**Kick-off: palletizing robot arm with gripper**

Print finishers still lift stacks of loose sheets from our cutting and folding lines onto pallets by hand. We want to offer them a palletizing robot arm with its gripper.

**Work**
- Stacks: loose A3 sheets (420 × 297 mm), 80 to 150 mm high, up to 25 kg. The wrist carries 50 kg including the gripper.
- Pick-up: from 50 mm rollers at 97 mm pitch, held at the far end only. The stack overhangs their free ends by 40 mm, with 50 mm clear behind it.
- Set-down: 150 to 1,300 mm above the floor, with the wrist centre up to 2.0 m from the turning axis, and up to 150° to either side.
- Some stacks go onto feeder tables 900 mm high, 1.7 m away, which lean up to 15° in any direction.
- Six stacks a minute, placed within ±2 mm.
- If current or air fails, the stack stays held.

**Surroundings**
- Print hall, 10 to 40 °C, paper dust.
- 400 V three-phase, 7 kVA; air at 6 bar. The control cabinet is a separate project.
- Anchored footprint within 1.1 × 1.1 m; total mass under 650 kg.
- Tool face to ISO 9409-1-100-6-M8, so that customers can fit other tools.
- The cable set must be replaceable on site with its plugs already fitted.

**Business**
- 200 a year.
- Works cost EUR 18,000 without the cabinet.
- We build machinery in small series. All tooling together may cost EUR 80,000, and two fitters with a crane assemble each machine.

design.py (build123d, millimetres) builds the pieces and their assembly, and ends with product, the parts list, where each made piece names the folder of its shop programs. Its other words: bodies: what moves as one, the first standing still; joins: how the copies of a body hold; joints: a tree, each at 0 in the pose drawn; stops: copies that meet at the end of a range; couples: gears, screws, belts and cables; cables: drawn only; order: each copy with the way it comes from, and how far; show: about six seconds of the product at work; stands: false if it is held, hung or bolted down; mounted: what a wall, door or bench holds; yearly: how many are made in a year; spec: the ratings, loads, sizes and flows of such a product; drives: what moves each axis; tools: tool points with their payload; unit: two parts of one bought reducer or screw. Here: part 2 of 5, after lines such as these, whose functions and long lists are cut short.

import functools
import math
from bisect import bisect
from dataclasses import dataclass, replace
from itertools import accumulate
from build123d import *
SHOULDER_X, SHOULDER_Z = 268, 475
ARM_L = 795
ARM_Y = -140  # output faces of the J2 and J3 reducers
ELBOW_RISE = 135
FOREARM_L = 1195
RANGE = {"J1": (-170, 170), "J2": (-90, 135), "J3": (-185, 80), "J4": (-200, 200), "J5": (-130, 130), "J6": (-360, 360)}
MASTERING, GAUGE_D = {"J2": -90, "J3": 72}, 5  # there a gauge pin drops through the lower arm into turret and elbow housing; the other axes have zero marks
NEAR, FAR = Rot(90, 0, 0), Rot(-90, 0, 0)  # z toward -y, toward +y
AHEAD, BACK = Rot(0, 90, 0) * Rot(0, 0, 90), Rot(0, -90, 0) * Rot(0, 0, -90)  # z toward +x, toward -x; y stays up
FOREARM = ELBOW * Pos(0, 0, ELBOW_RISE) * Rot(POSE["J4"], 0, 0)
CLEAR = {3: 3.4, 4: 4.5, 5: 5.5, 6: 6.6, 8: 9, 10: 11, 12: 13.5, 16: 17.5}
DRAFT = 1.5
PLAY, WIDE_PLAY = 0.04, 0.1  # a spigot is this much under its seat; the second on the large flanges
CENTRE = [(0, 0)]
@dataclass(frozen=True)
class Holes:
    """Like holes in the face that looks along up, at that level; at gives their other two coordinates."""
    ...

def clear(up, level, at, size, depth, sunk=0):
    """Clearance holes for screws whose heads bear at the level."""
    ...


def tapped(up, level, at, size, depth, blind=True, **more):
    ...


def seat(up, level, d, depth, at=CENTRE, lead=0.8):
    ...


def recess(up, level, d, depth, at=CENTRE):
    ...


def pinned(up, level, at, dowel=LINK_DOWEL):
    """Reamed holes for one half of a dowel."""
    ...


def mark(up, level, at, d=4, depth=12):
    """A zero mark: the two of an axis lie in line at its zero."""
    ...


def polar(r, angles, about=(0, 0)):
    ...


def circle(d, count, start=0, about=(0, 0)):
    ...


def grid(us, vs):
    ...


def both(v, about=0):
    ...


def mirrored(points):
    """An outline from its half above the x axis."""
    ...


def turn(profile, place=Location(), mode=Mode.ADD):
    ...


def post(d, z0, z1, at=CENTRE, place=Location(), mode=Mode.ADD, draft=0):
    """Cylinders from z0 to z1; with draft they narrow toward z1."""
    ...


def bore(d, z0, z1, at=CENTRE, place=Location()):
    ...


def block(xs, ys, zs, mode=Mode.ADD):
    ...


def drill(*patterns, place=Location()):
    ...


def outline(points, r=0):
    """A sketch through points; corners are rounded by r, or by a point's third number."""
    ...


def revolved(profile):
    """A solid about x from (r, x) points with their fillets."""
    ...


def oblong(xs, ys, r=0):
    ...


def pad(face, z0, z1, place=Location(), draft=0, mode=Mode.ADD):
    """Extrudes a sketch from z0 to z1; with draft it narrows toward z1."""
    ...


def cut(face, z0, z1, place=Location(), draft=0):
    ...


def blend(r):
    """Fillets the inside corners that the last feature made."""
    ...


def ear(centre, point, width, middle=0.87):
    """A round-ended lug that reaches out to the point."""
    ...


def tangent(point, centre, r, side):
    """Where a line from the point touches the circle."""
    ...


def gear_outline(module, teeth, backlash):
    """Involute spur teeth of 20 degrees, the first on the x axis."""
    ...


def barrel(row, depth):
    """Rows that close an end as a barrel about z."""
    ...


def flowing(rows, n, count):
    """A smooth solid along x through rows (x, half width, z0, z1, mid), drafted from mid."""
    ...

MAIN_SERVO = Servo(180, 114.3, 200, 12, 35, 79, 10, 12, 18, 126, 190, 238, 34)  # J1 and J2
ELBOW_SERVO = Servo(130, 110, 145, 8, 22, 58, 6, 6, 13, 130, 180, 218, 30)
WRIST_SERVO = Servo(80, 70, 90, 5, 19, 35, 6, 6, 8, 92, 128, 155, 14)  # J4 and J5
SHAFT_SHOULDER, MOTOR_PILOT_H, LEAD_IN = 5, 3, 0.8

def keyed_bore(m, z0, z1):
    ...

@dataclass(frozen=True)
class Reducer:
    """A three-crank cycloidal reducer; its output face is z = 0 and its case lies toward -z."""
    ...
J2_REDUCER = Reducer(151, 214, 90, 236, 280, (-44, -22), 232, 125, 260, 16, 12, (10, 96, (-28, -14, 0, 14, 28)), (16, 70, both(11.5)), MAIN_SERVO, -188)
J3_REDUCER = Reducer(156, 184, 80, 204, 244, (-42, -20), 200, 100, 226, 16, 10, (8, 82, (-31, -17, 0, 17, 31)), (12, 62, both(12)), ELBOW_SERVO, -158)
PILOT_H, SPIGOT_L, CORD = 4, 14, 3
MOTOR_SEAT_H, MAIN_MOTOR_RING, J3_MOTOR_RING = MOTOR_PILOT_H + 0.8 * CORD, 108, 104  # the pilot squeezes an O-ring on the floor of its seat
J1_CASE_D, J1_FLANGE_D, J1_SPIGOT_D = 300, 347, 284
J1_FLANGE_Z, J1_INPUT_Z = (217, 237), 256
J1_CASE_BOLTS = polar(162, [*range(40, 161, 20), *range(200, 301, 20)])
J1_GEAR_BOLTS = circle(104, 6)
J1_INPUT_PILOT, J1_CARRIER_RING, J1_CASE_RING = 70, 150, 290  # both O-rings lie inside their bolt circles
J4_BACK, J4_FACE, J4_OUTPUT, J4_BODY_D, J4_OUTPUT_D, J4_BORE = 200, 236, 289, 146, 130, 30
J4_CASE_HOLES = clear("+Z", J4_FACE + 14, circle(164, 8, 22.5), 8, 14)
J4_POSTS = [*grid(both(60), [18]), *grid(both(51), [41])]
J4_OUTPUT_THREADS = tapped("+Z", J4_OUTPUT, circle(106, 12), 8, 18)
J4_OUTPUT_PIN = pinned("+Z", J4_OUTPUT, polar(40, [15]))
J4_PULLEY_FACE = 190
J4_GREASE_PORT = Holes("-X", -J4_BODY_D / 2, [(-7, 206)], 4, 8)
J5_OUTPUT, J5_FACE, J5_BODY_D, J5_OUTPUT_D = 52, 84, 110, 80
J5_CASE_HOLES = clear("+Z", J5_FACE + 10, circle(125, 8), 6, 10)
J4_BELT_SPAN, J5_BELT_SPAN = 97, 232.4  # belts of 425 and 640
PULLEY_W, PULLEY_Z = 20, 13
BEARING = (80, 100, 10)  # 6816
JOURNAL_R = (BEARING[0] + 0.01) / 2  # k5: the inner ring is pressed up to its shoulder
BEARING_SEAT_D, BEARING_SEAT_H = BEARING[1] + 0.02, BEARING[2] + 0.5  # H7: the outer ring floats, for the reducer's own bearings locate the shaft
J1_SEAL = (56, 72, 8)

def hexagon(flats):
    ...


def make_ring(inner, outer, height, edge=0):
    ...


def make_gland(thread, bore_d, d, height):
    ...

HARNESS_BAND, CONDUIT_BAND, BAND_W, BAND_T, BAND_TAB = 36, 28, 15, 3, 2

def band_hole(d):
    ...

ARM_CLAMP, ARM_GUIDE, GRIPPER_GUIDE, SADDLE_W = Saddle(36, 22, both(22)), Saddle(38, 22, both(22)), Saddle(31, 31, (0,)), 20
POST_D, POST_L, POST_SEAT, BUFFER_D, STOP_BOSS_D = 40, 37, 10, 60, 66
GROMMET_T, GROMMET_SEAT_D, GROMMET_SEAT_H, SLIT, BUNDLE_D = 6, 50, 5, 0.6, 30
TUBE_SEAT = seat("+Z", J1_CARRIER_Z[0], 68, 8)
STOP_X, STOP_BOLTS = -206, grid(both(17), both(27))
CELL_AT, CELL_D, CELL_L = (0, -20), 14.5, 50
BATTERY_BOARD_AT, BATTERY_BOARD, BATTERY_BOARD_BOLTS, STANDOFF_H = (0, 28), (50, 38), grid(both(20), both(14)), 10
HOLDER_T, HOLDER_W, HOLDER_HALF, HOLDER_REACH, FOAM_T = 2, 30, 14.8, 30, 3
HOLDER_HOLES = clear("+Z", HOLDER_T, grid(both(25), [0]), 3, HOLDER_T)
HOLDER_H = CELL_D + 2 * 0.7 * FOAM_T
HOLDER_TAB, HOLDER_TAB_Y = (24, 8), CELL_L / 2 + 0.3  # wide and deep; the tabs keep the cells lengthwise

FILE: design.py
def make_battery_holder():
    t, a, h = HOLDER_T, HOLDER_HALF, HOLDER_H
    half = [(HOLDER_REACH, 0, 0), (HOLDER_REACH, t, 0), (a + t, t, t), (a + t, h + t, 2 * t)]
    inner = [(-a, 0, 2 * t), (-a, h, t), (a, h, t), (a, 0, 2 * t)]
    tab = [(HOLDER_TAB_Y + t, h + t, 2 * t), (HOLDER_TAB_Y + t, h - HOLDER_TAB[1], 0), (HOLDER_TAB_Y, h - HOLDER_TAB[1], 0), (HOLDER_TAB_Y, h, t)]
    with BuildPart() as holder:
        pad(outline([*half, *((-x, y, r) for x, y, r in reversed(half)), *inner]), -HOLDER_W / 2, HOLDER_W / 2, NEAR)
        pad(outline([*tab, *((-y, z, r) for y, z, r in reversed(tab))]), *both(HOLDER_TAB[0] / 2), AHEAD)
        drill(HOLDER_HOLES)
    return holder.part


def make_battery_pad():
    with BuildPart() as foam:
        pad(oblong(both(HOLDER_HALF - 1.5), both(HOLDER_W / 2), 1), 0, FOAM_T)
    return foam.part


def make_cell():
    with BuildPart() as cell:
        post(CELL_D, -CELL_L / 2, CELL_L / 2)
    return cell.part


BOARD_T = 1.6
BATTERY_BOARD_HOLES = Holes("+Z", BOARD_T, BATTERY_BOARD_BOLTS, 3.2, BOARD_T)


def make_battery_board():
    with BuildPart() as board:
        pad(oblong(both(BATTERY_BOARD[0] / 2), both(BATTERY_BOARD[1] / 2)), 0, BOARD_T)
        drill(BATTERY_BOARD_HOLES)
    return board.part


# J1 hard stop: a hardened pin in the turret strikes a buffered block on a wide foot
STOP_BLOCK, STOP_FOOT, STOP_BUFFER, STOP_PIN, STOP_PIN_OUT = (62, 24, 48), (80, 20), (62, 28, 10), (25, 50), 20
J1_MARK_X = -189
STOP_BUFFER_Z = STOP_BLOCK[2] - STOP_BUFFER[1] / 2
STOP_BLOCK_HOLES = clear("+Z", 7.5, STOP_BOLTS, 12, 7.5, STOP_FOOT[1] - 7.5)
STOP_BLOCK_MARK = mark("+Z", STOP_BLOCK[2], (J1_MARK_X - STOP_X, 0), depth=3)
STOP_BLOCK_THREADS = tapped("-Y", -STOP_BLOCK[1] / 2, grid(both(24), [STOP_BUFFER_Z]), 5, STOP_BLOCK[1], False)
STOP_BUFFER_HOLES = clear("+Z", STOP_BUFFER[2] - 5, grid(both(24), [0]), 5, STOP_BUFFER[2] - 5, 5)


def make_stop_block():
    with BuildPart() as stop:
        block(both(STOP_BLOCK[0] / 2), both(STOP_BLOCK[1] / 2), (0, STOP_BLOCK[2]))
        block(both(STOP_BLOCK[0] / 2), both(STOP_FOOT[0] / 2), (0, STOP_FOOT[1]))
        drill(STOP_BLOCK_HOLES, STOP_BLOCK_THREADS, STOP_BLOCK_MARK)
    return stop.part


def make_stop_buffer():
    with BuildPart() as buffer:
        pad(oblong(both(STOP_BUFFER[0] / 2), both(STOP_BUFFER[1] / 2), 3), 0, STOP_BUFFER[2])
        drill(STOP_BUFFER_HOLES)
    return buffer.part


# ---------------------------------------------------------------- J1 gearing
TUBE_BORE, TUBE_L, TUBE_COLLAR = 46, 164, TUBE_SEAT.d + 0.08
CABLE_TUBE = [(TUBE_BORE / 2, 0), (TUBE_COLLAR / 2 - 0.8, 0), (TUBE_COLLAR / 2, 0.8), (TUBE_COLLAR / 2, TUBE_SEAT.depth), (J1_SEAL[0] / 2, TUBE_SEAT.depth), (J1_SEAL[0] / 2, TUBE_L - 3), (J1_SEAL[0] / 2 - 1, TUBE_L), (TUBE_BORE / 2 + 1.5, TUBE_L), (TUBE_BORE / 2, TUBE_L - 1.5)]
BUSH_BORE, BUSH_R, BUSH_L, BUSH_LIP = 40, TUBE_BORE / 2 - 0.05, 40, (26, 3)  # a plastic bush in each mouth keeps the harness off the steel
TUBE_BUSH = [(BUSH_BORE / 2 + 1.5, -BUSH_L), (BUSH_R, -BUSH_L), (BUSH_R, 0), (BUSH_LIP[0], 0), BUSH_LIP, (BUSH_BORE / 2 + 2, BUSH_LIP[1]), (BUSH_BORE / 2, 0), (BUSH_BORE / 2, 3 - BUSH_L)]
MODULE, PINION_TEETH, CENTRE_TEETH, BACKLASH, GEAR_W = 2, 29, 73, 0.06, 20
J1_MOTOR_X, J1_MOTOR_Z = -MODULE * (PINION_TEETH + CENTRE_TEETH) / 2, 335
J1_BEARING_Z = 281
GEAR_HUB, GEAR_STEP = J1_BEARING_Z - J1_INPUT_Z + BEARING[2], J1_BEARING_Z - J1_INPUT_Z
CENTRE_GEAR_R = MODULE * (CENTRE_TEETH + 2) / 2
CENTRE_GEAR = [(J1_INPUT_PILOT / 2 + 0.5, 0), (CENTRE_GEAR_R, 0), (CENTRE_GEAR_R, GEAR_W), (43.5, GEAR_W), (42.5, GEAR_W + 1), (42.5, GEAR_STEP), (JOURNAL_R, GEAR_STEP), (JOURNAL_R, GEAR_HUB - 0.8), (JOURNAL_R - 0.8, GEAR_HUB), (J1_INPUT_PILOT / 2, GEAR_HUB), (J1_INPUT_PILOT / 2, 0.5)]
CENTRE_GEAR_HOLES = clear("+Z", GEAR_W - 6.5, J1_GEAR_BOLTS, 6, GEAR_W - 6.5, 6.5)
PINION_W, PINION_L, PINION_R = GEAR_W + 2, MAIN_SERVO.shaft_l - SHAFT_SHOULDER + 1, MODULE * (PINION_TEETH + 2) / 2
PINION = [(MAIN_SERVO.shaft / 2, 0), (PINION_R, 0), (PINION_R, PINION_W), (26, PINION_W), (25, PINION_W + 1), (25, PINION_L), (MAIN_SERVO.shaft / 2 + 0.8, PINION_L), (MAIN_SERVO.shaft / 2, PINION_L - 0.8)]
PINION_Z = J1_MOTOR_Z - SHAFT_SHOULDER - PINION_L
SHAFT_WASHER = (CLEAR[MAIN_SERVO.end_screw], 46, 4)


def make_cable_tube():
    with BuildPart() as tube:
        turn(CABLE_TUBE)
    return tube.part


def make_tube_bush():
    with BuildPart() as bush:
        turn(TUBE_BUSH)
    return bush.part


def make_centre_gear():
    with BuildPart() as gear:
        pad(gear_outline(MODULE, CENTRE_TEETH, BACKLASH), 0, GEAR_W)
        turn([(J1_INPUT_PILOT / 2, GEAR_W), *CENTRE_GEAR[3:10]])
        bore(J1_INPUT_PILOT, 0, GEAR_W)
        drill(seat("-Z", 0, J1_INPUT_PILOT, 1, lead=0.5), CENTRE_GEAR_HOLES)
    return gear.part


def make_j1_pinion():
    with BuildPart() as pinion:
        pad(gear_outline(MODULE, PINION_TEETH, BACKLASH), 0, PINION_W)
        turn([(PINION[0][0], PINION_W), *PINION[3:]])
        keyed_bore(MAIN_SERVO, 0, PINION_L)
    return pinion.part


def make_shaft_washer():
    return make_ring(*SHAFT_WASHER)


# ---------------------------------------------------------------- Turret
TURRET_D, TURRET_LOW, TURRET_HIGH, NOSE_X, NOSE_Y = 372, J1_FLANGE_Z[0], 264, 248, (-121, 60)
DOME_D, DOME_H, ROOF_BOSS_H, GEAR_ROOM_D = 300, 294, 304, 272
MOTOR_BOSS = 175
SHOULDER_AT, SHOULDER_R = (SHOULDER_X, SHOULDER_Z), 148
J2_FACE_Y, J2_MOTOR_Y, J2_ROOM_D, J2_ROOM_Y = ARM_Y - J2_REDUCER.flange_z[0], ARM_Y - J2_REDUCER.motor_z, 226, 16
NEAR_WALL_Y, FAR_WALL_Y = (-117, -92), (21, 46)  # at the flange
EYE, EYE_Y, EYE_D = (0, 328), -120, 78
J2_MARGIN, J3_MARGIN = 17.5, 19.5  # from the end of a range to the middle of its bumper
J2_DOG, J2_DOG_R, J2_BUMPER_Y, J2_GAUGE_R = -33, 174, -110, 158
J2_BUMPER_ANGLES = (90 - RANGE["J2"][0] + J2_DOG + J2_MARGIN, 90 - RANGE["J2"][1] + J2_DOG - J2_MARGIN)
J2_BUMPERS = polar(J2_DOG_R, J2_BUMPER_ANGLES, SHOULDER_AT)
TURRET_SKIRT = recess("-Z", TURRET_LOW, J1_FLANGE_D + 2, J1_FLANGE_Z[1] - TURRET_LOW)
TURRET_SEAT = seat("-Z", J1_FLANGE_Z[1], J1_SPIGOT_D, 12)
TURRET_BEARING_SEAT = seat("-Z", J1_BEARING_Z, BEARING_SEAT_D, BEARING_SEAT_H)
TURRET_BEARING_RELIEF = recess("-Z", J1_BEARING_Z + BEARING_SEAT_H, BEARING[1] - 7, 1)
TURRET_NOTCH = recess("+Z", J1_MOTOR_Z + 4, J1_SEAL[1] + 8, J1_MOTOR_Z + 4 - ROOF_BOSS_H)
TURRET_SEAL_SEAT = seat("+Z", ROOF_BOSS_H, J1_SEAL[1], J1_SEAL[2])
TURRET_WAY = recess("+Z", ROOF_BOSS_H, 62, ROOF_BOSS_H - J1_BEARING_Z)
CASE_HEAD_Z = TURRET_HIGH - 10
TURRET_HOLES = clear("+Z", CASE_HEAD_Z, J1_CASE_BOLTS, 12, CASE_HEAD_Z - J1_FLANGE_Z[1], J1_MOTOR_Z - CASE_HEAD_Z)
J1_MOTOR_SEAT = seat("+Z", J1_MOTOR_Z, MAIN_SERVO.pilot, MOTOR_SEAT_H, [(J1_MOTOR_X, 0)])
J1_MOTOR_THREADS = tapped("+Z", J1_MOTOR_Z, MAIN_SERVO.bolts((J1_MOTOR_X, 0)), 12, 22)
J1_DOG_SEAT = seat("-Z", TURRET_LOW, STOP_PIN[0], STOP_PIN[1] - STOP_PIN_OUT, [(-STOP_X, 0)])
TURRET_MARK = mark("-Z", TURRET_LOW, (J1_MARK_X, 0))
J2_FACE = recess("-Y", EYE_Y, 2 * SHOULDER_R + 6, J2_FACE_Y - EYE_Y, [SHOULDER_AT])
J2_SEAT = seat("-Y", J2_FACE_Y, J2_REDUCER.spigot, SPIGOT_L + 2, [SHOULDER_AT])
J2_CASE_THREADS = tapped("-Y", J2_FACE_Y, J2_REDUCER.bolts(SHOULDER_AT), 12, 22)
J2_MOTOR_SEAT = seat("+Y", J2_MOTOR_Y, MAIN_SERVO.pilot, MOTOR_SEAT_H, [SHOULDER_AT])
J2_MOTOR_THREADS = tapped("+Y", J2_MOTOR_Y, MAIN_SERVO.bolts(SHOULDER_AT), 12, 20)
J2_BUMPER_FACES = recess("-Y", EYE_Y, STOP_BOSS_D + 2, J2_BUMPER_Y - EYE_Y, J2_BUMPERS)
J2_BUMPER_SEATS = seat("-Y", J2_BUMPER_Y, POST_D, POST_SEAT, J2_BUMPERS)
J2_BUMPER_THREADS = tapped("-Y", J2_BUMPER_Y + POST_SEAT, J2_BUMPERS, 16, 24)
TURRET_GAUGE_HOLE = Holes("-Y", NEAR_WALL_Y[0], polar(J2_GAUGE_R, [90 - MASTERING["J2"]], SHOULDER_AT), GAUGE_D, 20, "ream", True)
EYE_FACE = recess("-Y", -DOME_D / 2, EYE_D + 2, DOME_D / 2 + EYE_Y, [EYE])
EYE_WAY = recess("-Y", EYE_Y, 38, 40, [EYE])
EYE_SEAT = recess("-Y", EYE_Y, GROMMET_SEAT_D, GROMMET_SEAT_H, [EYE])
EYE_BOLTS = circle(65, 4, 45)
EYE_THREADS = tapped("-Y", EYE_Y, [(EYE[0] + x, EYE[1] + z) for x, z in EYE_BOLTS], 4, 10)
J1_PLUG_THREAD = tapped("-Y", -169, [(-62, 251)], 10, 11, fine=1, sink=(18, 11))
J1_PLUG_WAY = Holes("-Y", J1_PLUG_THREAD.level, J1_PLUG_THREAD.at, 6, 52)
J1_VENT_THREAD, J1_VENT_WAY = (replace(h, up="+Y", level=-h.level) for h in (J1_PLUG_THREAD, J1_PLUG_WAY))  # old grease leaves here
J2_VENT_THREAD = tapped("+Y", J2_MOTOR_Y, [(SHOULDER_X, SHOULDER_Z + 102)], 10, 11, fine=1)
J2_VENT_WAY = Holes("+Y", J2_MOTOR_Y, J2_VENT_THREAD.at, 6, J2_MOTOR_Y - J2_ROOM_Y + 2)
BAND_AT, BAND_LUG = (0, 0, 322), ((28, 52), (-48, -HARNESS_BAND / 2 - BAND_T))  # the harness is clamped above its tube
BAND_THREAD = tapped("+Y", BAND_LUG[1][1], [(BAND_AT[0] + band_hole(HARNESS_BAND).at[0][0], BAND_AT[2])], 6, 12)


BARREL = [(SHOULDER_R, J2_FACE_Y), (SHOULDER_R, -56, 20), (SHOULDER_R - 18, -24, 20), (SHOULDER_R - 18, J2_MOTOR_Y)]
HAUNCH_R, HAUNCH_Y = (SHOULDER_R - 3, SHOULDER_R + 27), (J2_FACE_Y - 4, J2_FACE_Y + 36)  # behind the J2 face it joins the barrel to the near wall, from stop to stop
WALL_POCKETS, WALL_POCKET_Y = [((72, 144), (304, 392)), ((160, 204), (274, 336))], -106
NOSE = (NOSE_X - 5, TURRET_HIGH - 2)
NOSE_TOP = tangent(NOSE, SHOULDER_AT, SHOULDER_R - 22, 1)


def shoulder_wall(foot, ys, r):
    """A wall that rises from the flange to the shoulder barrel, drafted on both sides."""
    top, lean = SHOULDER_Z + SHOULDER_R, math.tan(math.radians(1.1)) * (SHOULDER_Z + SHOULDER_R - TURRET_HIGH)
    with BuildPart() as wall:
        pad(outline([*foot, tangent(foot[-1], SHOULDER_AT, r, -1), SHOULDER_AT, tangent(NOSE, SHOULDER_AT, r, 1), NOSE]), -ys[1], -ys[0], NEAR)
        pad(outline([(ys[0], NOSE[1]), (ys[1], NOSE[1]), (ys[1] - lean, top), (ys[0] + lean, top)]), -TURRET_D, 2 * TURRET_D, AHEAD, mode=Mode.INTERSECT)
        fillet([e for e in wall.edges() if e.bounding_box().size.Y < 8 and e.center().X < SHOULDER_X - r / 2 and e.center().Z > NOSE[1] + 1], 6)
    return wall.part


def shoulder_haunch():
    (inner, outer), (foot, top), (upper, lower) = HAUNCH_R, HAUNCH_Y, J2_BUMPER_ANGLES
    with BuildPart() as haunch:
        with BuildSketch(Plane.XZ):
            add(outline([(inner, -foot), (outer, -foot), (inner, -top)]))
        revolve(axis=Axis.Z, revolution_arc=(lower - upper) % 360)
    return haunch.part.moved(NEAR * Pos(*SHOULDER_AT) * Rot(0, 0, upper))


@functools.cache
def turret_body():
    r, low = TURRET_D / 2, TURRET_HIGH - 2
    near, far = (NOSE_X, NOSE_Y[0]), (NOSE_X, NOSE_Y[1])
    with BuildPart() as turret:
        with BuildSketch(Plane.XY.offset(TURRET_LOW)) as flange:
            Circle(r)
            add(outline([(0, 0), (0, near[1]), (*near, 14), (*far, 30), (0, far[1] + 100)]))
            fillet([v for v in flange.vertices() if 100 < v.X < r and abs(math.hypot(v.X, v.Y) - r) < 0.01], 20)
        extrude(amount=TURRET_HIGH - TURRET_LOW, taper=DRAFT)
        with BuildPart():
            post(DOME_D, low, DOME_H, draft=4)
            fillet(edges().sort_by(Axis.Z)[-1], 8)
        blend(3)
        post(BEARING[1] + 26, DOME_H - 2, ROOF_BOSS_H, draft=15)
        blend(4)
        pad(oblong(both(MOTOR_BOSS / 2, J1_MOTOR_X), both(MOTOR_BOSS / 2), 17), TURRET_LOW, J1_MOTOR_Z, draft=1.1)
        blend(3)
        with BuildPart():  # shoulder barrel on its two walls
            add(revolved(BARREL).moved(Pos(SHOULDER_X, 0, SHOULDER_Z) * Rot(0, 0, 90) * Rot(120, 0, 0)))
            add(shoulder_wall([(-70, low), (-66, 345, 60)], NEAR_WALL_Y, SHOULDER_R - 4))
            add(shoulder_wall([(62, low), (70, 400, 60)], FAR_WALL_Y, SHOULDER_R - 24))
            pad(outline([(NOSE[0] - 30, low), (NOSE_TOP[0] - 44, NOSE_TOP[1] - 16), (NOSE_TOP[0] - 16, NOSE_TOP[1] - 16), (NOSE[0] - 3, low)]), -FAR_WALL_Y[0] - 8, -NEAR_WALL_Y[1] + 8, NEAR)  # front wall
            for at in J2_BUMPERS:
                pad(ear(SHOULDER_AT, at, STOP_BOSS_D), 62, -J2_BUMPER_Y + 2, NEAR)
            add(shoulder_haunch())
            fillet([e for e in edges(Select.NEW) if e.length > SHOULDER_R], 6)
            for pocket in WALL_POCKETS:
                cut(oblong(*pocket, 9), -EYE_Y, -WALL_POCKET_Y, NEAR, 12)
        pad(oblong((-62, -24), (-100, -76), 4), low, J1_MOTOR_Z - 8, draft=DRAFT)
        pad(oblong(*BAND_LUG, 3), DOME_H - 2, BAND_AT[2] + 10)
        post(EYE_D + 6, -NEAR_WALL_Y[1] + 6, -EYE_Y, [EYE], NEAR, draft=3)
    return turret.part


@functools.cache
def turret_rooms():
    """The grease rooms of the J1 gears and of the J2 reducer."""
    with BuildPart() as gears:
        post(GEAR_ROOM_D, TURRET_LOW, J1_BEARING_Z)
        fillet(gears.edges().sort_by(Axis.Z)[-1], 6)
        post(78, TURRET_LOW, J1_MOTOR_Z + 10, [(J1_MOTOR_X + 2, 0)], draft=1.1)
    with BuildPart() as reducer:
        post(J2_ROOM_D, -J2_ROOM_Y, -EYE_Y, [SHOULDER_AT], NEAR)
        fillet(reducer.edges().sort_by(Axis.Y)[-1], 10)
        post(84, -J2_MOTOR_Y - 10, 0, [SHOULDER_AT], NEAR)
    return gears.part, reducer.part


def make_turret():
    with BuildPart() as turret:
        add(turret_body())
        add(turret_rooms(), mode=Mode.SUBTRACT)
        drill(TURRET_SKIRT, TURRET_SEAT, TURRET_BEARING_SEAT, TURRET_BEARING_RELIEF, J1_DOG_SEAT, TURRET_MARK, J2_BUMPER_FACES, J2_BUMPER_SEATS, TURRET_GAUGE_HOLE)
        drill(TURRET_NOTCH, TURRET_SEAL_SEAT, TURRET_WAY, TURRET_HOLES, J1_MOTOR_SEAT, J1_MOTOR_THREADS)
        drill(J2_FACE, J2_SEAT, J2_CASE_THREADS, J2_BUMPER_THREADS, EYE_FACE, EYE_WAY, EYE_THREADS, J2_MOTOR_SEAT, J2_MOTOR_THREADS)
        drill(J1_PLUG_THREAD, J1_PLUG_WAY, J1_VENT_THREAD, J1_VENT_WAY, J2_VENT_THREAD, J2_VENT_WAY, EYE_SEAT, BAND_THREAD)
    return turret.part


GLAND_PLATE_T, GLAND_THREAD, CONDUIT_D = 6, 36, 36
GLAND_PLATE_THREAD = tapped("+Z", GLAND_PLATE_T, CENTRE, GLAND_THREAD, GLAND_PLATE_T, False, fine=1.5)
EYE_RING_HOLES = clear("+Z", GLAND_PLATE_T, EYE_BOLTS, 4, GLAND_PLATE_T)
FITTING_D, FITTING_BORE, SPOUT_D, SPOUT_Z, SPOUT_L = 56, 31, 42, 23, 36


def make_elbow_fitting():
    """Low enough to pass behind the lower arm; it swivels as the arm comes round."""
    with BuildPart() as fitting:
        add(make_gland(GLAND_THREAD, FITTING_BORE, FITTING_D, 14))
        post(SPOUT_D + 2, 14, SPOUT_Z + SPOUT_D / 2 + 1)
        fillet(fitting.edges().sort_by(Axis.Z)[-1], 16)
        post(SPOUT_D, 0, SPOUT_L, [(0, SPOUT_Z)], AHEAD)
        bore(FITTING_BORE, 0, SPOUT_Z + 6)
        bore(FITTING_BORE - 1, 0, SPOUT_L, [(0, SPOUT_Z)], AHEAD)
    return fitting.part


def make_eye_ring():
    with BuildPart() as ring:
        post(EYE_D, 0, GLAND_PLATE_T)
        drill(GLAND_PLATE_THREAD, EYE_RING_HOLES)
    return ring.part


# ---------------------------------------------------------------- Lower arm: x from J2 to J3, z outward from the reducers' faces
ARM_MID, ARM_BACK, ARM_WALL, ARM_FULL = 40, 5, 9, (6, 6)
ARM_RELIEF = 26  # the back is set in where the elbow's conduit fitting passes behind it
SHOULDER_BOSS_R, ELBOW_BOSS_R = 140, 120
ARM_ROWS = [(20, 140, ARM_BACK, 70), (130, 133, ARM_BACK, 97), (310, 117, ARM_BACK, 101), (430, 110, 12, 101), (540, 110, ARM_RELIEF, 100), (635, 113, ARM_RELIEF, 99), (680, 115, 17, 97),
            (775, 120, ARM_BACK, 70)]  # x, half width, back, front
ARM_END_H, WEB_T, KIDNEY_Z, KIDNEY_T, RIB_W, RIB_H, HUB_FLOOR = 64, 24, 22, 4, 13, 36, 29
J3_DOG, J3_DOG_R, DOG_BOSS_H = -30, 156, 42


@dataclass(frozen=True)
class Boss:
    """One end of the lower arm."""

    x: float
    reducer: Reducer
    recess_r: float
    hub: tuple  # inner and outer diameter
    first: float  # angle of the first bolt group
    kidney: tuple  # middle radius, half width, half angle

    def holes(self, screws):
        return clear("+Z", KIDNEY_Z, self.reducer.groups(screws, self.first, (self.x, 0)), screws[0], KIDNEY_Z)

    def plate_holes(self, screws):
        return clear("+Z", KIDNEY_T, self.reducer.group(screws), screws[0], KIDNEY_T)

    @property
    def plates(self):
        return [Pos(self.x, 0, KIDNEY_Z) * Rot(0, 0, self.first + 120 * k) for k in range(3)]

    @property
    def seat(self):
        return seat("-Z", 0, self.reducer.pilot, PILOT_H + 2, [(self.x, 0)])

    @property
    def dowel_hole(self):
        return pinned("-Z", 0, polar(self.reducer.dowel_hole.at[0][0], [self.first - 60], (self.x, 0)))


SHOULDER_BOSS = Boss(0, J2_REDUCER, 125, (62, 92), 60, (82, 27, 20.5))
ELBOW_BOSS = Boss(ARM_L, J3_REDUCER, 104, (52, 76), 0, (71, 22, 25))
BOSSES = (SHOULDER_BOSS, ELBOW_BOSS)
ARM_DOGS = [*polar(J2_DOG_R, [J2_DOG]), *polar(J3_DOG_R, [180 + J3_DOG], (ARM_L, 0))]
ARM_DOG_SEATS = seat("-Z", 0, POST_D, 15, ARM_DOGS)
ARM_DOG_THREADS = tapped("-Z", ARM_DOG_SEATS.depth, ARM_DOGS, 16, DOG_BOSS_H - ARM_DOG_SEATS.depth, False)
ARM_PLUG_THREADS = tapped("+Z", HUB_FLOOR - 2, [(b.x, 0) for b in BOSSES], 10, HUB_FLOOR - 2 - PILOT_H - 2, False, fine=1, sink=(18, 3))
J3_GAUGE = (-126, -60)  # from J3
ARM_FRONT_HOLES = Holes("+Z", 101, grid((J2_GAUGE_R, ARM_L + J3_GAUGE[0]), (*both(J3_GAUGE[1]), 0)), GAUGE_D + 0.5, 26)  # for cable ties; two let the gauge pin in
ARM_GAUGE_HOLES = Holes("-Z", ARM_BACK - 1, [(J2_GAUGE_R, 0), (ARM_L + J3_GAUGE[0], J3_GAUGE[1])], GAUGE_D, 30, "ream")
ARM_EARTH_THREAD = tapped("+Z", WEB_T + 3, [(ARM_L - 90, 0)], 5, 10, sink=(20, 3))  # left bare
# A clamp holds the shoulder's conduit, and the elbow's slides in a guide: holder, its place and the height of its pad
ARM_SADDLES, SADDLE_PAD_T = ((ARM_CLAMP, (200, -40), 20), (ARM_GUIDE, (620, -30), 38)), 9
ARM_SADDLE_HOLES = [clear("-Z", z - SADDLE_PAD_T, [(x, y + v) for v in s.screws], 6, SADDLE_PAD_T, 8) for s, (x, y), z in ARM_SADDLES]


def kidney(boss, grow=0):
    r, half, angle = boss.kidney
    with BuildSketch() as shape:
        SlotArc(Edge.make_circle(r, start_angle=-angle, end_angle=angle), 2 * (half + grow))
    return shape.face()


@functools.cache
def arm_body():
    rows = [(*row, ARM_MID) for row in ARM_ROWS]
    shoulder = barrel((-SHOULDER_BOSS_R, SHOULDER_BOSS_R, ARM_BACK, ARM_END_H, ARM_MID), SHOULDER_BOSS_R)
    elbow = barrel((ARM_L + ELBOW_BOSS_R, ELBOW_BOSS_R, ARM_BACK, ARM_END_H, ARM_MID), -ELBOW_BOSS_R)
    with BuildPart() as arm:
        add(flowing([*shoulder, *rows, *reversed(elbow)], ARM_FULL, 48))
        for boss in BOSSES:
            post(boss.reducer.output + 8, WEB_T - 2, 0, [(boss.x, 0)], draft=3)
        post(STOP_BOSS_D, ARM_MID, 0, ARM_DOGS, draft=2)
    return arm.part


@functools.cache
def arm_room(top=110):
    """The hollow of the arm, which opens into the two ribbed recesses."""
    rows = [(x, half - ARM_WALL - 3, back + ARM_WALL, front - ARM_WALL, ARM_MID + 8) for x, half, back, front in ARM_ROWS[1:-1]]
    rows = [(70, 112, ARM_BACK + ARM_WALL, 72, ARM_MID + 8), *rows, (ARM_L - 58, 96, ARM_BACK + ARM_WALL, 72, ARM_MID + 8)]
    with BuildPart() as room:
        add(flowing(rows, (4, 4), 20))
        for boss in BOSSES:
            bore(2 * boss.recess_r + 14, 0, WEB_T + 4, [(boss.x, 0)])
        post(STOP_BOSS_D, 0, DOG_BOSS_H, ARM_DOGS, mode=Mode.SUBTRACT, draft=5)
        for s, (x, y), z in ARM_SADDLES:
            cut(oblong(both(SADDLE_W / 2 + 5, x), both(max(s.screws) + 18, y)), z - SADDLE_PAD_T, z, draft=10)
        for boss in BOSSES:
            with BuildPart() as dish:
                post(2 * boss.recess_r + 2, top, WEB_T, draft=DRAFT)
                fillet(dish.edges().sort_by(Axis.Z)[0], 4)
                for k in range(3):
                    cut(oblong((0, boss.recess_r + 10), both(RIB_W / 2 + 2)), WEB_T - 1, RIB_H, Rot(0, 0, boss.first + 60 + 120 * k), 12)
                post(boss.hub[1] + 4, WEB_T - 1, RIB_H, mode=Mode.SUBTRACT, draft=12)
                post(boss.hub[0] + 2, RIB_H + 1, HUB_FLOOR, draft=12)
                dish.part = dish.part.moved(Pos(boss.x, 0, 0))
    return room.part

def make_lower_arm():
    with BuildPart() as arm:
        add(arm_body())
        add(arm_room(), mode=Mode.SUBTRACT)
        for boss in BOSSES:
            for place in boss.plates:
                cut(kidney(boss, 1), 0, RIB_H, place)
            drill(boss.seat, boss.dowel_hole, boss.holes(boss.reducer.small), boss.holes(boss.reducer.large))
        drill(ARM_DOG_SEATS, ARM_DOG_THREADS, ARM_PLUG_THREADS, ARM_FRONT_HOLES, ARM_GAUGE_HOLES, ARM_EARTH_THREAD, *ARM_SADDLE_HOLES)
    return arm.part


def make_kidney_plate(boss):
    with BuildPart() as plate:
        pad(kidney(boss), 0, KIDNEY_T)
        drill(boss.plate_holes(boss.reducer.small), boss.plate_holes(boss.reducer.large))
    return plate.part


# ---------------------------------------------------------------- Elbow housing: origin on J3, x along the forearm
ELBOW_X, ELBOW_TOP, ELBOW_LOW, ELBOW_HALF, ELBOW_WALL = (-32, 219), 287, 8, 108, 8
ELBOW_R, ELBOW_NOTCH, J4_BOSS_D, ELBOW_REAR = 126, 100, 226, -26
J3_FACE_Y, J3_MOTOR_Y, J3_ROOM_D, J3_ROOM_Y = ARM_Y - J3_REDUCER.flange_z[0], ARM_Y - J3_REDUCER.motor_z, 194, -10
J3_BUMPERS = polar(J3_DOG_R, (RANGE["J3"][1] - 90 + J3_DOG + J3_MARGIN, 270 + RANGE["J3"][0] + J3_DOG - J3_MARGIN))
GLAND_AT, GLAND_PLATE, GLAND_Y = (54, 212), (84, 90), -ELBOW_HALF - 2
GLAND_PLATE_BOLTS = grid(both(33), both(36))
ELBOW_WINDOW = (both(84), (140, 275))
COVER_T, COVER_HALF, COVER_LIP, COVER_Z, COVER_BOLTS = 2, ELBOW_HALF - 1, 26, (131, 284), grid([ELBOW_REAR + 14], (180, 262))
J4_AXIS = [(0, ELBOW_RISE)]
J3_FACE = recess("-Y", GLAND_Y - 4, 2 * ELBOW_R + 5, J3_FACE_Y - GLAND_Y + 4)
J3_SEAT = seat("-Y", J3_FACE_Y, J3_REDUCER.spigot, SPIGOT_L + 2)
J3_CASE_THREADS = tapped("-Y", J3_FACE_Y, J3_REDUCER.bolts(), 10, 22)
J3_MOTOR_SEAT = seat("+Y", J3_MOTOR_Y, ELBOW_SERVO.pilot, MOTOR_SEAT_H)
J3_MOTOR_THREADS = tapped("+Y", J3_MOTOR_Y, ELBOW_SERVO.bolts(), 8, 19)
J3_BUMPER_FACES = recess("-Y", J2_BUMPER_Y - 3, STOP_BOSS_D, 3, J3_BUMPERS)
J3_BUMPER_SEATS = seat("-Y", J2_BUMPER_Y, POST_D, POST_SEAT, J3_BUMPERS)
J3_BUMPER_THREADS = tapped("-Y", J2_BUMPER_Y + POST_SEAT, J3_BUMPERS, 16, 34)
ELBOW_GAUGE_HOLE = Holes("-Y", -ELBOW_HALF, polar(math.hypot(*J3_GAUGE), [math.degrees(math.atan2(*J3_GAUGE[::-1])) + 90 + MASTERING["J3"]]), GAUGE_D, 10, "ream", True)
GLAND_WAY = recess("-Y", GLAND_Y, EYE_WAY.d, 14, [GLAND_AT])
GLAND_SEAT = recess("-Y", GLAND_Y, GROMMET_SEAT_D, GROMMET_SEAT_H, [GLAND_AT])
GLAND_THREADS = tapped("-Y", GLAND_Y, [(GLAND_AT[0] + x, GLAND_AT[1] + z) for x, z in GLAND_PLATE_BOLTS], 4, 12, False)
COVER_THREADS = [tapped(up, side * COVER_HALF, COVER_BOLTS, 5, 9, False) for up, side in (("-Y", -1), ("+Y", 1))]
J3_GLAND_THREADS = tapped("+Y", ELBOW_HALF - 1, grid((96, 146), [150]), 32, 9, False, fine=1.5, sink=(44, 3))
BELT_PORT_THREAD = replace(J3_GLAND_THREADS, at=[(180, 195)])  # the J4 belt is seen and plucked through it
DRAW_SCREWS_Y = both(50)
J4_MOTOR_X, MOTOR_PLATE_T = J4_PULLEY_FACE - PULLEY_W - PULLEY_Z, 8
DRAW_HOLES = clear("+Z", ELBOW_TOP - 2, grid([J4_MOTOR_X + MOTOR_PLATE_T / 2], DRAW_SCREWS_Y), 4, ELBOW_WALL, 3)  # two screws draw the J4 belt tight
COUPLER, COUPLER_AT = (64, 44, 26), (30, 150)  # the forearm's leads part here
COUPLER_THREADS = tapped("-Z", 0, grid(both(20), [0]), 4, 9)
COUPLER_HOLES = clear("+Y", ELBOW_HALF, [(COUPLER_AT[0] + x, COUPLER_AT[1]) for x, _ in COUPLER_THREADS.at], 4, ELBOW_WALL + 1)
ELBOW_PLUG_THREAD = tapped("-Y", -ELBOW_HALF + 1, [(J4_GREASE_PORT.at[0][1], ELBOW_RISE + J4_GREASE_PORT.at[0][0])], 10, 11, fine=1, sink=(18, 7))
ELBOW_PLUG_WAY = Holes("-Y", ELBOW_PLUG_THREAD.level, ELBOW_PLUG_THREAD.at, 6, 38)  # to the grease port of the J4 reducer
J4_VENT_THREAD, J4_VENT_WAY = (replace(h, up="+Y", level=-h.level) for h in (ELBOW_PLUG_THREAD, ELBOW_PLUG_WAY))  # old grease leaves here
J3_VENT_THREAD = tapped("+Y", J3_MOTOR_Y, [(-75, 0)], 10, 11, fine=1)
J3_VENT_WAY = Holes("+Y", J3_MOTOR_Y, J3_VENT_THREAD.at, 6, J3_MOTOR_Y - J3_ROOM_Y + 2)
J4_SEAT = seat("+X", J4_FACE, J4_BODY_D, J4_FACE - J4_BACK + 2, J4_AXIS)  # liquid gasket seals it round the two grease ways
J4_CASE_THREADS = tapped("+X", J4_FACE, [(y, ELBOW_RISE + z) for y, z in J4_CASE_HOLES.at], 8, 19)
ELBOW_MARK = mark("+X", J4_FACE, (-J4_BOSS_D / 2, ELBOW_RISE))
J4_LUG = ((ELBOW_X[1] - 8, J4_FACE - 1), (ELBOW_RISE + J4_BOSS_D / 2 - 10, 268))
STOP_RIBS, STOP_RIB_W = [((104, 106), (26, 134)), ((150, 86), (112, 130))], 10  # they tie the upper stop's boss into the wall


@functools.cache
def elbow_body():
    (rear, front), corner = ELBOW_X, (ELBOW_X[1], ELBOW_LOW)
    with BuildPart() as elbow:
        with BuildSketch() as near:
            Circle(ELBOW_R + 2)
            add(outline([(rear, 0), (rear, ELBOW_TOP, 8), (front, ELBOW_TOP, 8), (*corner, 30), (ELBOW_NOTCH, ELBOW_LOW - 6)]))
            for at in J3_BUMPERS:
                add(ear((0, 0), at, STOP_BOSS_D + 6))
            fillet([v for v in near.vertices() if abs(math.hypot(v.X, v.Y) - ELBOW_R - 2) < 0.01 and abs(v.Y) > 0.01], 5)
        far = outline([(rear, ELBOW_NOTCH, 8), (rear, ELBOW_TOP, 8), (front, ELBOW_TOP, 8), (*corner, 30), (ELBOW_NOTCH, ELBOW_LOW - 6, 8), (ELBOW_NOTCH, ELBOW_NOTCH, 40)])
        for side, face in ((1, near.face()), (-1, far)):
            with BuildPart():
                pad(face, 0, side * ELBOW_HALF, NEAR, 1.1)
                fillet(edges().group_by(Axis.Y)[min(side, 0)], 4)
        post(2 * ELBOW_R + 4, 0, -J3_MOTOR_Y + 4, place=NEAR, draft=20)
        post(ELBOW_SERVO.pcd + 34, 0, -J3_MOTOR_Y, place=NEAR, draft=10)
        turn([(0, front - 12), (ELBOW_HALF - 6, front - 12), (J4_BOSS_D / 2, front + 1), (J4_BOSS_D / 2, J4_FACE), (0, J4_FACE)], Pos(0, 0, ELBOW_RISE) * AHEAD)
        for at in J3_BUMPERS:
            post(BUFFER_D + 2, ELBOW_HALF - 6, -J2_BUMPER_Y + 2, [at], NEAR, draft=2)
        for foot, tip in STOP_RIBS:
            pad(ear(foot, tip, STOP_RIB_W, 0.5), ELBOW_HALF - 1, ELBOW_HALF + 3, NEAR, 25)
        for side in (1, -1):
            pad(oblong(*J4_LUG, 5), 0, side * 12, NEAR, 3)
        pad(oblong(both(GLAND_PLATE[0] / 2 + 2, GLAND_AT[0]), both(GLAND_PLATE[1] / 2 + 2, GLAND_AT[1]), 6), ELBOW_HALF - 1, -GLAND_Y, NEAR, 20)
    return elbow.part


@functools.cache
def elbow_rooms():
    """The box that holds the J4 drive, and the grease room of the J3 reducer."""
    w, half = ELBOW_WALL + 2, ELBOW_HALF - ELBOW_WALL - 1
    with BuildPart() as box:
        pad(outline([(ELBOW_REAR + 6, ELBOW_NOTCH + w, 6), (ELBOW_REAR + 6, ELBOW_TOP - w + 1, 6), (J4_BACK - 1, ELBOW_TOP - w + 1, 6), (J4_BACK - 1, ELBOW_LOW + w + 8, 10), (ELBOW_NOTCH + w, ELBOW_LOW + w + 8, 6), (ELBOW_NOTCH + w, ELBOW_NOTCH + w, 46)]), -half, half, NEAR)
        turn([(0, -J3_MOTOR_Y), (ELBOW_R - 4, -J3_MOTOR_Y), (ELBOW_R - 4, 70), (ELBOW_R + 10, 88), (ELBOW_R + 10, ELBOW_HALF), (0, ELBOW_HALF)], NEAR, Mode.SUBTRACT)
        bore(BUFFER_D, 52, ELBOW_HALF, J3_BUMPERS, NEAR)
        pad(oblong(*ELBOW_WINDOW, 14), ELBOW_X[0] - 10, ELBOW_REAR + 8, AHEAD)
        post(J4_BODY_D - 6, J4_BACK - 4, J4_FACE + 10, J4_AXIS, AHEAD)
    with BuildPart() as reducer:
        post(J3_ROOM_D, -J3_ROOM_Y, ELBOW_HALF + 10, place=NEAR)
        fillet(reducer.edges().sort_by(Axis.Y)[-1], 10)
        post(80, -J3_MOTOR_Y - 10, 20, place=NEAR)
    return box.part, reducer.part


COVER_STEP, COVER_STEP_R = ((ELBOW_X[0] - 12, ELBOW_REAR + COVER_LIP), (COVER_Z[0] - 4, ELBOW_TOP + 12)), 10
COVER_FACE = (both(ELBOW_HALF + 12), COVER_STEP[1])


def make_elbow_housing():
    with BuildPart() as elbow:
        add(elbow_body())
        add(elbow_rooms(), mode=Mode.SUBTRACT)
        cut(oblong(*COVER_FACE), ELBOW_X[0] - 10, ELBOW_REAR, AHEAD)
        for side in (1, -1):
            cut(oblong(*COVER_STEP, COVER_STEP_R), side * COVER_HALF, side * (ELBOW_HALF + 4), NEAR)
        drill(J3_FACE, J3_SEAT, J3_CASE_THREADS, J3_BUMPER_THREADS, GLAND_WAY, GLAND_THREADS, ELBOW_PLUG_THREAD, *COVER_THREADS)
        drill(J3_MOTOR_SEAT, J3_MOTOR_THREADS, J3_GLAND_THREADS, J4_SEAT, J4_CASE_THREADS, ELBOW_MARK, J4_VENT_THREAD, J4_VENT_WAY)
        drill(GLAND_SEAT, ELBOW_PLUG_WAY, J3_VENT_THREAD, J3_VENT_WAY, J3_BUMPER_FACES, J3_BUMPER_SEATS, ELBOW_GAUGE_HOLE, BELT_PORT_THREAD, DRAW_HOLES, COUPLER_HOLES)
    return elbow.part


def make_forearm_connector():
    with BuildPart() as connector:
        pad(oblong(both(COUPLER[0] / 2), both(COUPLER[1] / 2), 3), 0, COUPLER[2])
        drill(COUPLER_THREADS)
    return connector.part


def make_port_plug():
    with BuildPart() as plug:
        post(BELT_PORT_THREAD.d, -8, 0)
        post(38, 0, 4)
        cut(hexagon(10), -2, 4)
    return plug.part


GASKET_T, COVER_GAP, COVER_BEND = 6, 4, 2
COVER_BACK, COVER_LIP_X = ELBOW_REAR - COVER_GAP, ELBOW_REAR + COVER_LIP - 2
COVER_HOLES = [clear(up, side * (COVER_HALF + COVER_T), COVER_BOLTS, 5, COVER_T) for up, side in (("-Y", -1), ("+Y", 1))]
VENT, VENT_Z, VENT_WINDOW = (160, 60, 34), 200, (120, 36)  # a hooded filter lets the J4 motor breathe
VENT_THREADS = tapped("-Z", 0, grid(both(71), both(20)), 4, 10)
VENT_HOLES = clear("+X", COVER_BACK, [(y, VENT_Z + z) for y, z in VENT_THREADS.at], 4, COVER_T)


def make_elbow_cover():
    lip, inner, outer = COVER_LIP_X, COVER_HALF, COVER_HALF + COVER_T
    half = [(COVER_BACK - COVER_T, outer, COVER_BEND + COVER_T), (lip, outer, 0), (lip, inner, 0), (COVER_BACK, inner, COVER_BEND)]
    with BuildPart() as cover:
        pad(outline([*half, *((x, -y, r) for x, y, r in reversed(half))]), *COVER_Z)
        cut(oblong(both(VENT_WINDOW[0] / 2), both(VENT_WINDOW[1] / 2, VENT_Z), 5), COVER_BACK - COVER_T, COVER_BACK, AHEAD)
        drill(*COVER_HOLES, VENT_HOLES)
    return cover.part


def make_vent_hood():
    with BuildPart() as hood:
        pad(oblong(both(VENT[0] / 2), both(VENT[1] / 2), 6), 0, VENT[2], draft=2)
        fillet(hood.edges().group_by(Axis.Z)[-1], 3)
        cut(oblong(both(VENT_WINDOW[0] / 2), both(VENT_WINDOW[1] / 2), 5), 0, VENT[2] - 5)
        block(both(VENT_WINDOW[0] / 2 - 5), (-VENT[1], 0), (VENT[2] - 12, VENT[2] - 6), Mode.SUBTRACT)  # it opens downward
        drill(VENT_THREADS)
    return hood.part


def make_elbow_gasket():
    """Foam, drawn before the cover squeezes it by a third."""
    with BuildPart() as gasket:
        pad(oblong(both(COVER_HALF - 4), COVER_Z, 3), 0, GASKET_T)
        cut(oblong(*ELBOW_WINDOW, 14), 0, GASKET_T)
    return gasket.part


GLAND_PLATE_HOLES = clear("+Z", GLAND_PLATE_T, GLAND_PLATE_BOLTS, 4, GLAND_PLATE_T)


def make_gland_plate():
    with BuildPart() as plate:
        pad(oblong(both(GLAND_PLATE[0] / 2), both(GLAND_PLATE[1] / 2), 3), 0, GLAND_PLATE_T)
        drill(GLAND_PLATE_THREAD, GLAND_PLATE_HOLES)
    return plate.part


# Motor plates of J4 and J5, with the motor's face at z = 0 and its axis at the origin
J4_TRAVEL, J5_TRAVEL = (-3, 8), (-2.5, 2.5)  # of the screws in their slots, from tight to slack
J4_PLATE_TOP = 41
DRAW_THREADS = tapped("+Y", J4_PLATE_TOP, grid(DRAW_SCREWS_Y, [MOTOR_PLATE_T / 2]), 4, 18)
J4_SLOTS = [(x, y - J4_BELT_SPAN) for x, y in J4_POSTS]
J5_SLOTS = grid(both(57), both(32))
MOTOR_PLATE_SEAT = Holes("+Z", MOTOR_PLATE_T, CENTRE, WRIST_SERVO.pilot, MOTOR_PLATE_T, "seat")
MOTOR_PLATE_THREADS = tapped("+Z", MOTOR_PLATE_T, WRIST_SERVO.bolts(), 5, MOTOR_PLATE_T, False)
MOTOR_POST_L, MOTOR_POST_STUD = J4_BACK - J4_MOTOR_X - MOTOR_PLATE_T, 12
MOTOR_POST_THREAD = tapped("+Z", MOTOR_POST_L, CENTRE, 6, 14)
SPACER = (CLEAR[6], 12, 34)  # under the base's deck, for the harness band


def motor_plate(shape, slots, travel, *holes):
    with BuildPart() as plate:
        with BuildSketch():
            add(shape)
            with Locations(*((x, y + sum(travel) / 2) for x, y in slots)):
                SlotCenterToCenter(travel[1] - travel[0], CLEAR[6], rotation=90, mode=Mode.SUBTRACT)
        extrude(amount=MOTOR_PLATE_T)
        drill(MOTOR_PLATE_SEAT, MOTOR_PLATE_THREADS, *holes)
    return plate.part


def make_j4_motor_plate():
    half = [(60, J4_PLATE_TOP, 6), (60, -30, 10), (72, -50, 10), (72, 7 - J4_BELT_SPAN, 5), (40, 7 - J4_BELT_SPAN, 5), (30, 36 - J4_BELT_SPAN, 16)]
    return motor_plate(outline([*half, *((-x, y, r) for x, y, r in reversed(half))]), J4_SLOTS, J4_TRAVEL, DRAW_THREADS)


J5_PLATE = (67, 45)


def make_j5_motor_plate():
    return motor_plate(oblong(both(J5_PLATE[0]), both(J5_PLATE[1]), 6), J5_SLOTS, J5_TRAVEL)


def make_motor_post():
    with BuildPart() as standoff:
        pad(hexagon(10), 0, MOTOR_POST_L)
        post(MOTOR_POST_THREAD.d, -MOTOR_POST_STUD, 0)
        drill(MOTOR_POST_THREAD)
    return standoff.part


def make_spacer():
    return make_ring(*SPACER)


# ---------------------------------------------------------------- Forearm: x along J4 from above J3
DRUM_Z, DRUM_R, DRUM_BORE, DRUM_WEB, DRUM_PILOT, DRUM_WAY = (J4_FACE + 2, 311), (114, 111), 206, J4_OUTPUT - 3, 150, 56
DRUM_FLOOR = DRUM_Z[1] - 6
DRUM = [(DRUM_BORE / 2, DRUM_Z[0]), (DRUM_R[0], DRUM_Z[0]), (DRUM_R[1], DRUM_Z[1]), (DRUM_PILOT / 2 + 0.8, DRUM_Z[1]), (DRUM_PILOT / 2, DRUM_Z[1] - 0.8), (DRUM_PILOT / 2, DRUM_FLOOR), (DRUM_WAY / 2, DRUM_FLOOR),
        (DRUM_WAY / 2, J4_OUTPUT), (J4_OUTPUT_D / 2, J4_OUTPUT), (J4_OUTPUT_D / 2, DRUM_WEB + 0.5), (J4_OUTPUT_D / 2 + 0.5, DRUM_WEB), (DRUM_BORE / 2, DRUM_WEB)]
DRUM_HOLES = clear("+Z", DRUM_FLOOR, J4_OUTPUT_THREADS.at, 8, DRUM_FLOOR - J4_OUTPUT)
ROOT_BOLTS = polar(95, [90 * k + a for k in range(4) for a in both(14)])
NECK_BOLTS = polar(68, [90 * k + a for k in range(4) for a in both(14.5)])
DRUM_THREADS = tapped("+Z", DRUM_Z[1], ROOT_BOLTS, 10, DRUM_Z[1] - DRUM_WEB, False)
DRUM_MARK = mark("-Z", DRUM_Z[0], (-DRUM_R[0], 0))
DRUM_PINS = [pinned("-Z", J4_OUTPUT, J4_OUTPUT_PIN.at), pinned("+Z", DRUM_Z[1], polar(95, [45]))]
CLAMP_RING_T, DRUM_RING, HAND_RING = 3, (86, 126), (22, 57)  # steel rings spread the screws' preload over the cast aluminium


def make_j4_drum():
    with BuildPart() as drum:
        turn(DRUM)
        drill(DRUM_HOLES, DRUM_THREADS, DRUM_MARK, *DRUM_PINS)
    return drum.part


def make_clamp_ring(size, threads):
    with BuildPart() as ring:
        add(make_ring(*size, CLAMP_RING_T))
        drill(clear("+Z", CLAMP_RING_T, threads.at, threads.d, CLAMP_RING_T))
    return ring.part


ROOT_X, NECK_X, NECK_R, NECK_PILOT, SPIGOT_H = (DRUM_Z[1], 349), (808, 843), 79, 100, 5
FOREARM_SKIN = [(110, ROOT_X[0]), (109, ROOT_X[1] - 3, 8), (82, 388, 30), (64, 620, 400), (55.5, 764, 50), (NECK_R, NECK_X[0] + 3, 8), (NECK_R, NECK_X[1])]
FOREARM_BORE = [(66, ROOT_X[0] - 20), (66, 345, 20), (74, 392, 40), (57, 620, 400), (48, 764, 40), (42, 800, 40), (42, NECK_X[1] + 20)]
FOREARM_POCKETS = [((ROOT_X[1], 410), 83, 76), ((745, NECK_X[0]), 58, 58)]  # from and to, floor, half width
ROOT_SPIGOT, NECK_SPIGOT = DRUM_PILOT - WIDE_PLAY, NECK_PILOT - WIDE_PLAY
POCKET_RIB, POCKET_R = 8, 6.5
JUNCTION_X, JUNCTION_Z, JUNCTION_PADS = 556, 84, (452, 668)
JUNCTION_BOLTS = grid(JUNCTION_PADS, both(36))
JUNCTION_SADDLE, JUNCTION_SADDLE_W = [(550, 24), (630, 66, 40), (700, 66, 30), (762, 24)], 102
NECK_STEP = (NECK_R - 1, NECK_X[1] - 6)
ROOT_HOLES = clear("+X", ROOT_X[1], ROOT_BOLTS, 10, ROOT_X[1] - ROOT_X[0])
NECK_HOLES = clear("-X", NECK_X[0], NECK_BOLTS, 8, NECK_X[1] - NECK_X[0])
FOREARM_PINS = [replace(h, spare=0) for h in (pinned("-X", ROOT_X[0], DRUM_PINS[1].at), pinned("+X", NECK_X[1], polar(68, [45])))]
JUNCTION_THREADS = tapped("+Z", JUNCTION_Z, JUNCTION_BOLTS, 6, 11)
JUNCTION_WAY = Holes("+Z", JUNCTION_Z, [(JUNCTION_X, 0)], 17, 30)


def pocket_outline(pocket, side):
    xs, _, half = pocket
    return oblong(xs, sorted((side * POCKET_RIB / 2, side * half)), POCKET_R)


@functools.cache
def forearm_body():
    with BuildPart() as forearm:
        add(revolved(FOREARM_SKIN))
        with BuildPart():
            pad(outline(JUNCTION_SADDLE), *both(JUNCTION_SADDLE_W), NEAR)
            pad(oblong((ROOT_X[1], NECK_X[0]), both(JUNCTION_SADDLE_W / 2)), JUNCTION_SADDLE[0][1], JUNCTION_Z, draft=2, mode=Mode.INTERSECT)
        post(22, 30, JUNCTION_Z, JUNCTION_BOLTS, draft=3)
        post(32, 50, JUNCTION_Z, JUNCTION_WAY.at, draft=3)
        blend(3)
    return forearm.part


def make_forearm():
    root, neck = ROOT_SPIGOT / 2, NECK_SPIGOT / 2
    with BuildPart() as forearm:
        add(forearm_body())
        turn([(0, ROOT_X[0] - SPIGOT_H), (root - 0.8, ROOT_X[0] - SPIGOT_H), (root, ROOT_X[0] - SPIGOT_H + 0.8), (root, ROOT_X[0]), (0, ROOT_X[0])], AHEAD)
        turn([(0, NECK_X[1] + SPIGOT_H), (neck - 0.8, NECK_X[1] + SPIGOT_H), (neck, NECK_X[1] + SPIGOT_H - 0.8), (neck, NECK_X[1]), (0, NECK_X[1])], AHEAD)
        turn([NECK_STEP, (NECK_R + 1, NECK_STEP[1]), (NECK_R + 1, NECK_X[1]), (NECK_STEP[0], NECK_X[1])], AHEAD, Mode.SUBTRACT)
        add(revolved(FOREARM_BORE), mode=Mode.SUBTRACT)
        for pocket in FOREARM_POCKETS:
            for k, side in grid(range(4), (1, -1)):
                cut(pocket_outline(pocket, side), pocket[1], 120, Rot(90 * k, 0, 0))
        drill(ROOT_HOLES, NECK_HOLES, JUNCTION_THREADS, JUNCTION_WAY, *FOREARM_PINS)
    return forearm.part


# Junction box, a stock enclosure
JUNCTION, JUNCTION_LID, JUNCTION_WALL = (276, 190, 85), 45, 3
JUNCTION_PLACE = FOREARM * Pos(JUNCTION_X, 0, JUNCTION_Z)
JUNCTION_HOLES = clear("+Z", JUNCTION_WALL, [(x - JUNCTION_X, y) for x, y in JUNCTION_BOLTS], 6, JUNCTION_WALL)
LID_BOLTS = grid((-127, 0, 127), both(84))
LID_THREADS = tapped("+Z", JUNCTION[2], LID_BOLTS, 4, 14)
LID_HOLES = clear("+Z", 10, LID_BOLTS, 4, 10, JUNCTION_LID - 10)
IO_BOARD, IO_BOARD_AT, IO_BOARD_BOLTS, IO_BOARD_Z = (80, 64), (56, 0), grid(both(35), both(27)), 14
IO_PLUG_X = 28
IO_BOARD_THREADS = tapped("+Z", IO_BOARD_Z, [(IO_BOARD_AT[0] + x, y) for x, y in IO_BOARD_BOLTS], 3, 8)
JUNCTION_GLAND_THREAD = tapped("+X", JUNCTION[0] / 2, [(0, 52)], 32, 6, False, fine=1.5)
IO_BOARD_HOLES = Holes("+Z", BOARD_T, IO_BOARD_BOLTS, 3.2, BOARD_T)


def junction_shell(height, floor):
    (x, y), w = (s / 2 for s in JUNCTION[:2]), JUNCTION_WALL
    pad(oblong(both(x), both(y), 6), 0, height)
    cut(oblong(both(x - w), both(y - w), 3), w * floor, height - w * (not floor))
    post(17, 0, height, LID_BOLTS)


def make_junction_box():
    with BuildPart() as box:
        junction_shell(JUNCTION[2], True)
        post(8, 0, IO_BOARD_Z, IO_BOARD_THREADS.at)
        post(44, JUNCTION[0] / 2 - 6, JUNCTION[0] / 2, JUNCTION_GLAND_THREAD.at, AHEAD)
        bore(JUNCTION_WAY.d, 0, JUNCTION_WALL)
        drill(JUNCTION_HOLES, LID_THREADS, IO_BOARD_THREADS, JUNCTION_GLAND_THREAD)
    return box.part


def make_junction_lid():
    with BuildPart() as lid:
        junction_shell(JUNCTION_LID, False)
        for x, side in grid((-124, 6), (1, -1)):  # moulded ribs
            block(both(2, x), both(1, side * JUNCTION[1] / 2), (0, JUNCTION_LID))
        drill(LID_HOLES)
    return lid.part


def make_io_board():
    with BuildPart() as board:
        pad(oblong(both(IO_BOARD[0] / 2), both(IO_BOARD[1] / 2)), 0, BOARD_T)
        drill(IO_BOARD_HOLES)
    return board.part


# ---------------------------------------------------------------- Wrist: origin on J5, x along the forearm
WRIST_OUTLINE = mirrored([(86, 36), (36, 88), (-288, 88), (-340, 35)])
WRIST_CORNER, WRIST_HALF, CHEEK_GAP, WRIST_RIM = 26, 100, 68, 8
WRIST_ROOT = NECK_X[1] - FOREARM_L
WRIST_NOSE = [(-184, 94), (-116, 28, 30)]  # clears the gripper at both ends of J5
J5_MOTOR_X = -J5_BELT_SPAN
J5_MOTOR_WINDOW = ((-296, -184), both(46))
WRIST_COVER_BOLTS = [*grid((-248, 3), both(80)), (-331, 0), (78.5, 0)]
TENSIONER_X, TENSIONER = -164, (14, 38, 14)
WRIST_SEAT = seat("-X", WRIST_ROOT, NECK_PILOT, SPIGOT_H + GROMMET_SEAT_H)
WRIST_THREADS = tapped("-X", WRIST_ROOT, NECK_BOLTS, 8, 18)
WRIST_PIN = pinned("-X", WRIST_ROOT, FOREARM_PINS[1].at)
J5_MARK_OFFSET = 16
WRIST_MARK = mark("+Y", WRIST_HALF, (WRIST_OUTLINE[0][0] + 1, J5_MARK_OFFSET), 6, WRIST_HALF - CHEEK_GAP)
J5_FLANGE_FACE = recess("-Y", -WRIST_HALF, 141, WRIST_HALF - J5_FACE)
J5_SEAT = seat("-Y", -J5_FACE, J5_BODY_D, J5_FACE - CHEEK_GAP)
J5_CASE_THREADS = tapped("-Y", -J5_FACE, J5_CASE_HOLES.at, 6, J5_FACE - CHEEK_GAP, False)
J5_PLATE_THREADS = tapped("-Y", -J5_FACE, [(J5_MOTOR_X + y, x) for x, y in J5_SLOTS], 6, J5_FACE - CHEEK_GAP, False)
TENSIONER_THREADS = tapped("-Y", -J5_FACE, grid([TENSIONER_X], both(12)), 5, J5_FACE - CHEEK_GAP, False)
J5_PLATE_FACE, J5_PLATE_R = ((-282, TENSIONER_X + 28), both(69)), 8.5
J5_BEARING_FACE = recess("+Y", WRIST_HALF, BEARING[1] + 16, WRIST_HALF - J5_FACE)
